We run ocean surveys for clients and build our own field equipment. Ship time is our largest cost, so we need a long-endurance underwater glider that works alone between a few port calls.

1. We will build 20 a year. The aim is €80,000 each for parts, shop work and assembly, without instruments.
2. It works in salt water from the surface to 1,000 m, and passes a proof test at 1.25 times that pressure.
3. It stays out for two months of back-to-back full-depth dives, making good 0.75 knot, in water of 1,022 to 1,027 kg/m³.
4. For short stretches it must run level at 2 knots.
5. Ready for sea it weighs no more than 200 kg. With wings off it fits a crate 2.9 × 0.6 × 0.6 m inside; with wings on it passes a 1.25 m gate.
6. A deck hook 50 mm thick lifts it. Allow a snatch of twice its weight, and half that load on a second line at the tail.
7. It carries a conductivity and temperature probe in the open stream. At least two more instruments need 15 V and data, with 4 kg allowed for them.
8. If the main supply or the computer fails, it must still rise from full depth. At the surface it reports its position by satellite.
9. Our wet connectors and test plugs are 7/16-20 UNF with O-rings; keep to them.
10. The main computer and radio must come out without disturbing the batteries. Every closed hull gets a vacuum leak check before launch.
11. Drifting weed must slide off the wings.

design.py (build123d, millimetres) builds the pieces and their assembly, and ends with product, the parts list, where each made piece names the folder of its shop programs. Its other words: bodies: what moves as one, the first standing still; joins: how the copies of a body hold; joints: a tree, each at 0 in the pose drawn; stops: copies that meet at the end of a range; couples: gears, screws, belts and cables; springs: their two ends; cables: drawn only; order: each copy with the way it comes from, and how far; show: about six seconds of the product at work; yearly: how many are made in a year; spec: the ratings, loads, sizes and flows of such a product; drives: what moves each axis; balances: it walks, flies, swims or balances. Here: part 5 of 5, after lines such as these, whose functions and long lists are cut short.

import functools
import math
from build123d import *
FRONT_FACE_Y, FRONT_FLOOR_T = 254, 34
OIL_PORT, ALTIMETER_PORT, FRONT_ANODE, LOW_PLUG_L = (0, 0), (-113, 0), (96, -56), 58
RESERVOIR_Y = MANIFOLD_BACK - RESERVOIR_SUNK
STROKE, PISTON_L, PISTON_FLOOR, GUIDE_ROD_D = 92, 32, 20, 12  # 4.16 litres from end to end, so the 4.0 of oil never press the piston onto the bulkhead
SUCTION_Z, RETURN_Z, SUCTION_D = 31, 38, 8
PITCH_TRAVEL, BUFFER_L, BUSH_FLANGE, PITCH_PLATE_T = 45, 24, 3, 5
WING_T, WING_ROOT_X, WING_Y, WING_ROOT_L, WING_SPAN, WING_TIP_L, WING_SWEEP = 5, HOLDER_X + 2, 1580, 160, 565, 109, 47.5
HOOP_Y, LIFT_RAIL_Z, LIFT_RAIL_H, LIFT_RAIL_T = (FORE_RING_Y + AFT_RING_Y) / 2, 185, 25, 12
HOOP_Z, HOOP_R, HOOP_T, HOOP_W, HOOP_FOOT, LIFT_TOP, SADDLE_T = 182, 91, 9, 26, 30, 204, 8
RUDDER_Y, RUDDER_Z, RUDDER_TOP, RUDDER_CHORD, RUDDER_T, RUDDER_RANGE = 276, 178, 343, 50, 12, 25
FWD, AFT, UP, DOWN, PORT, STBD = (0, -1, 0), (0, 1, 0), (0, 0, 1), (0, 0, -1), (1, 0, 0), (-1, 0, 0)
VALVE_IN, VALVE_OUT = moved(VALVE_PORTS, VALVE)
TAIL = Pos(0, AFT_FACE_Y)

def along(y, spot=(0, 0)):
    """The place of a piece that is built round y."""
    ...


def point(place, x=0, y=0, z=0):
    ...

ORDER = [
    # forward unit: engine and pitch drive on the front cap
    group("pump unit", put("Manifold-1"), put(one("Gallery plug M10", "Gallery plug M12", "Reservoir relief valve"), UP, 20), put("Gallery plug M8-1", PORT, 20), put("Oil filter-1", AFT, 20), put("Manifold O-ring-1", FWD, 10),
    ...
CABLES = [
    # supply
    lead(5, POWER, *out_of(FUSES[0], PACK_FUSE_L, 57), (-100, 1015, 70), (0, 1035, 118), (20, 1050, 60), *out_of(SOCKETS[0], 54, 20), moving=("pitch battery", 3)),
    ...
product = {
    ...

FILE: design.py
    # Rails
    #   15 V, 15 A: pitch and aft batteries, each behind a 20 A fuse on the pack; shunt, 20 A fuse and main switch on the flight board, then a 15 A fuse for each link.
    #       A shorting plug in the aft port band connector holds that switch and the safe rail's on; the red dummy plug drawn there cuts every drive.
    #       Links carry the rail and the CAN bus to each board. Pump and thrusters do not run together.
    #   Safe rail, 3 A: the packs ahead of the main fuse or, once they are under 10.8 V, the emergency battery, each through a fuse and a diode.
    #       It feeds only the flight computer, the watchdog, the burn wire and the communications board, each behind a fuse of its own.
    #   5 V, 1 A and 3.3 V, 0.6 A: a converter and a regulator on each board but the leak boards, for logic, encoders, potentiometers and sensors.
    # Drive board
    #   motor A, 20 A bridge: pump motor (8 A, 12 A peak) and its encoder; motor B, 20 A bridge: pitch motor (1.4 A) and its encoder
    #   servo, 3.6 A bridge: return valve and its potentiometer; input A: oil volume; input B: pitch position; leak board; sounder: altimeter
    # Thruster board
    #   each thruster (6 A, 8 A peak): 10 A fuse, high-side switch, and speed, direction and tacho lines; 3.6 A bridge behind a fuse: rudder actuator and its potentiometer
    # Flight board
    #   low-side switches: air pump (0.4 A) and both coils of the air valve (0.2 A); inputs: pressure sensor, leak board
    #   high-side switch: burn wire (1 A), fired by the computer, or by the watchdog five minutes after the computer's last pulse
    #   service port: the aft starboard band connector; ports C and D, each fused and switched: spare connectors under the tail cone
    # Science board: conductivity and temperature probe; ports A and B: the band connectors on the aft bay ring.
    # Communications board: satellite modem, and the antenna, which a switch gives to the modem, the position receiver or the radio; 50 ohm coaxial lead throughout.
    "cables": CABLES,
    "order": ORDER,
    "show": [
        {"move": {"return valve": 90, "buoyancy": STROKE, "pitch": -PITCH_TRAVEL}, "seconds": 1.5},
        {"move": {"return valve": 0, "rudder": RUDDER_RANGE}, "seconds": 0.8},
        {"move": {"oil pump": 1440, "buoyancy": -STROKE, "pitch": PITCH_TRAVEL, "rudder": -RUDDER_RANGE}, "seconds": 1.7},
        {"move": {"port thruster": -1440, "starboard thruster": 1440, "buoyancy": 0, "pitch": 0, "rudder": 0}, "seconds": 2.5, "steady": True},
    ],
    "balances": True,
    # oil (3.5 kg, in the nose), cables and 3 kg of instruments or ballast in the bay are no pieces: with them it is neutral in sea water at mid stroke, and level with the pitch battery 9 forward
    "spec": {
        "size": [2 * WING_SPAN, 2570, None], "grams": 168000, "depth_m": 1000, "volts": 15, "use": "outdoor, wet, salt water",
        "loads": [
            {"on": "Lifting hoop-1", "newtons": 3500, "way": UP, "at": point(along(HOOP_Y), z=HOOP_Z + HOOP_R - HOOP_T)},  # a crane's snatch of twice the weight
            *({"on": "Fin strut-1", "newtons": 1750, "way": way, "at": point(TAIL, 0, RUDDER_Y + 39, 165)} for way in (UP, PORT)),  # the same on the tail's half, at the recovery eye
        ],
        "flows": [{"of": "oil", "bar": 110, "in": point(along(FRONT_FACE_Y + 20, OIL_PORT)), "out": point(along(RESERVOIR_Y - 3, (VALVE_OUT[0], RETURN_Z))), "open": {"return valve": 90}, "shut": {"return valve": 0}, "bore": 3}],
    },
}
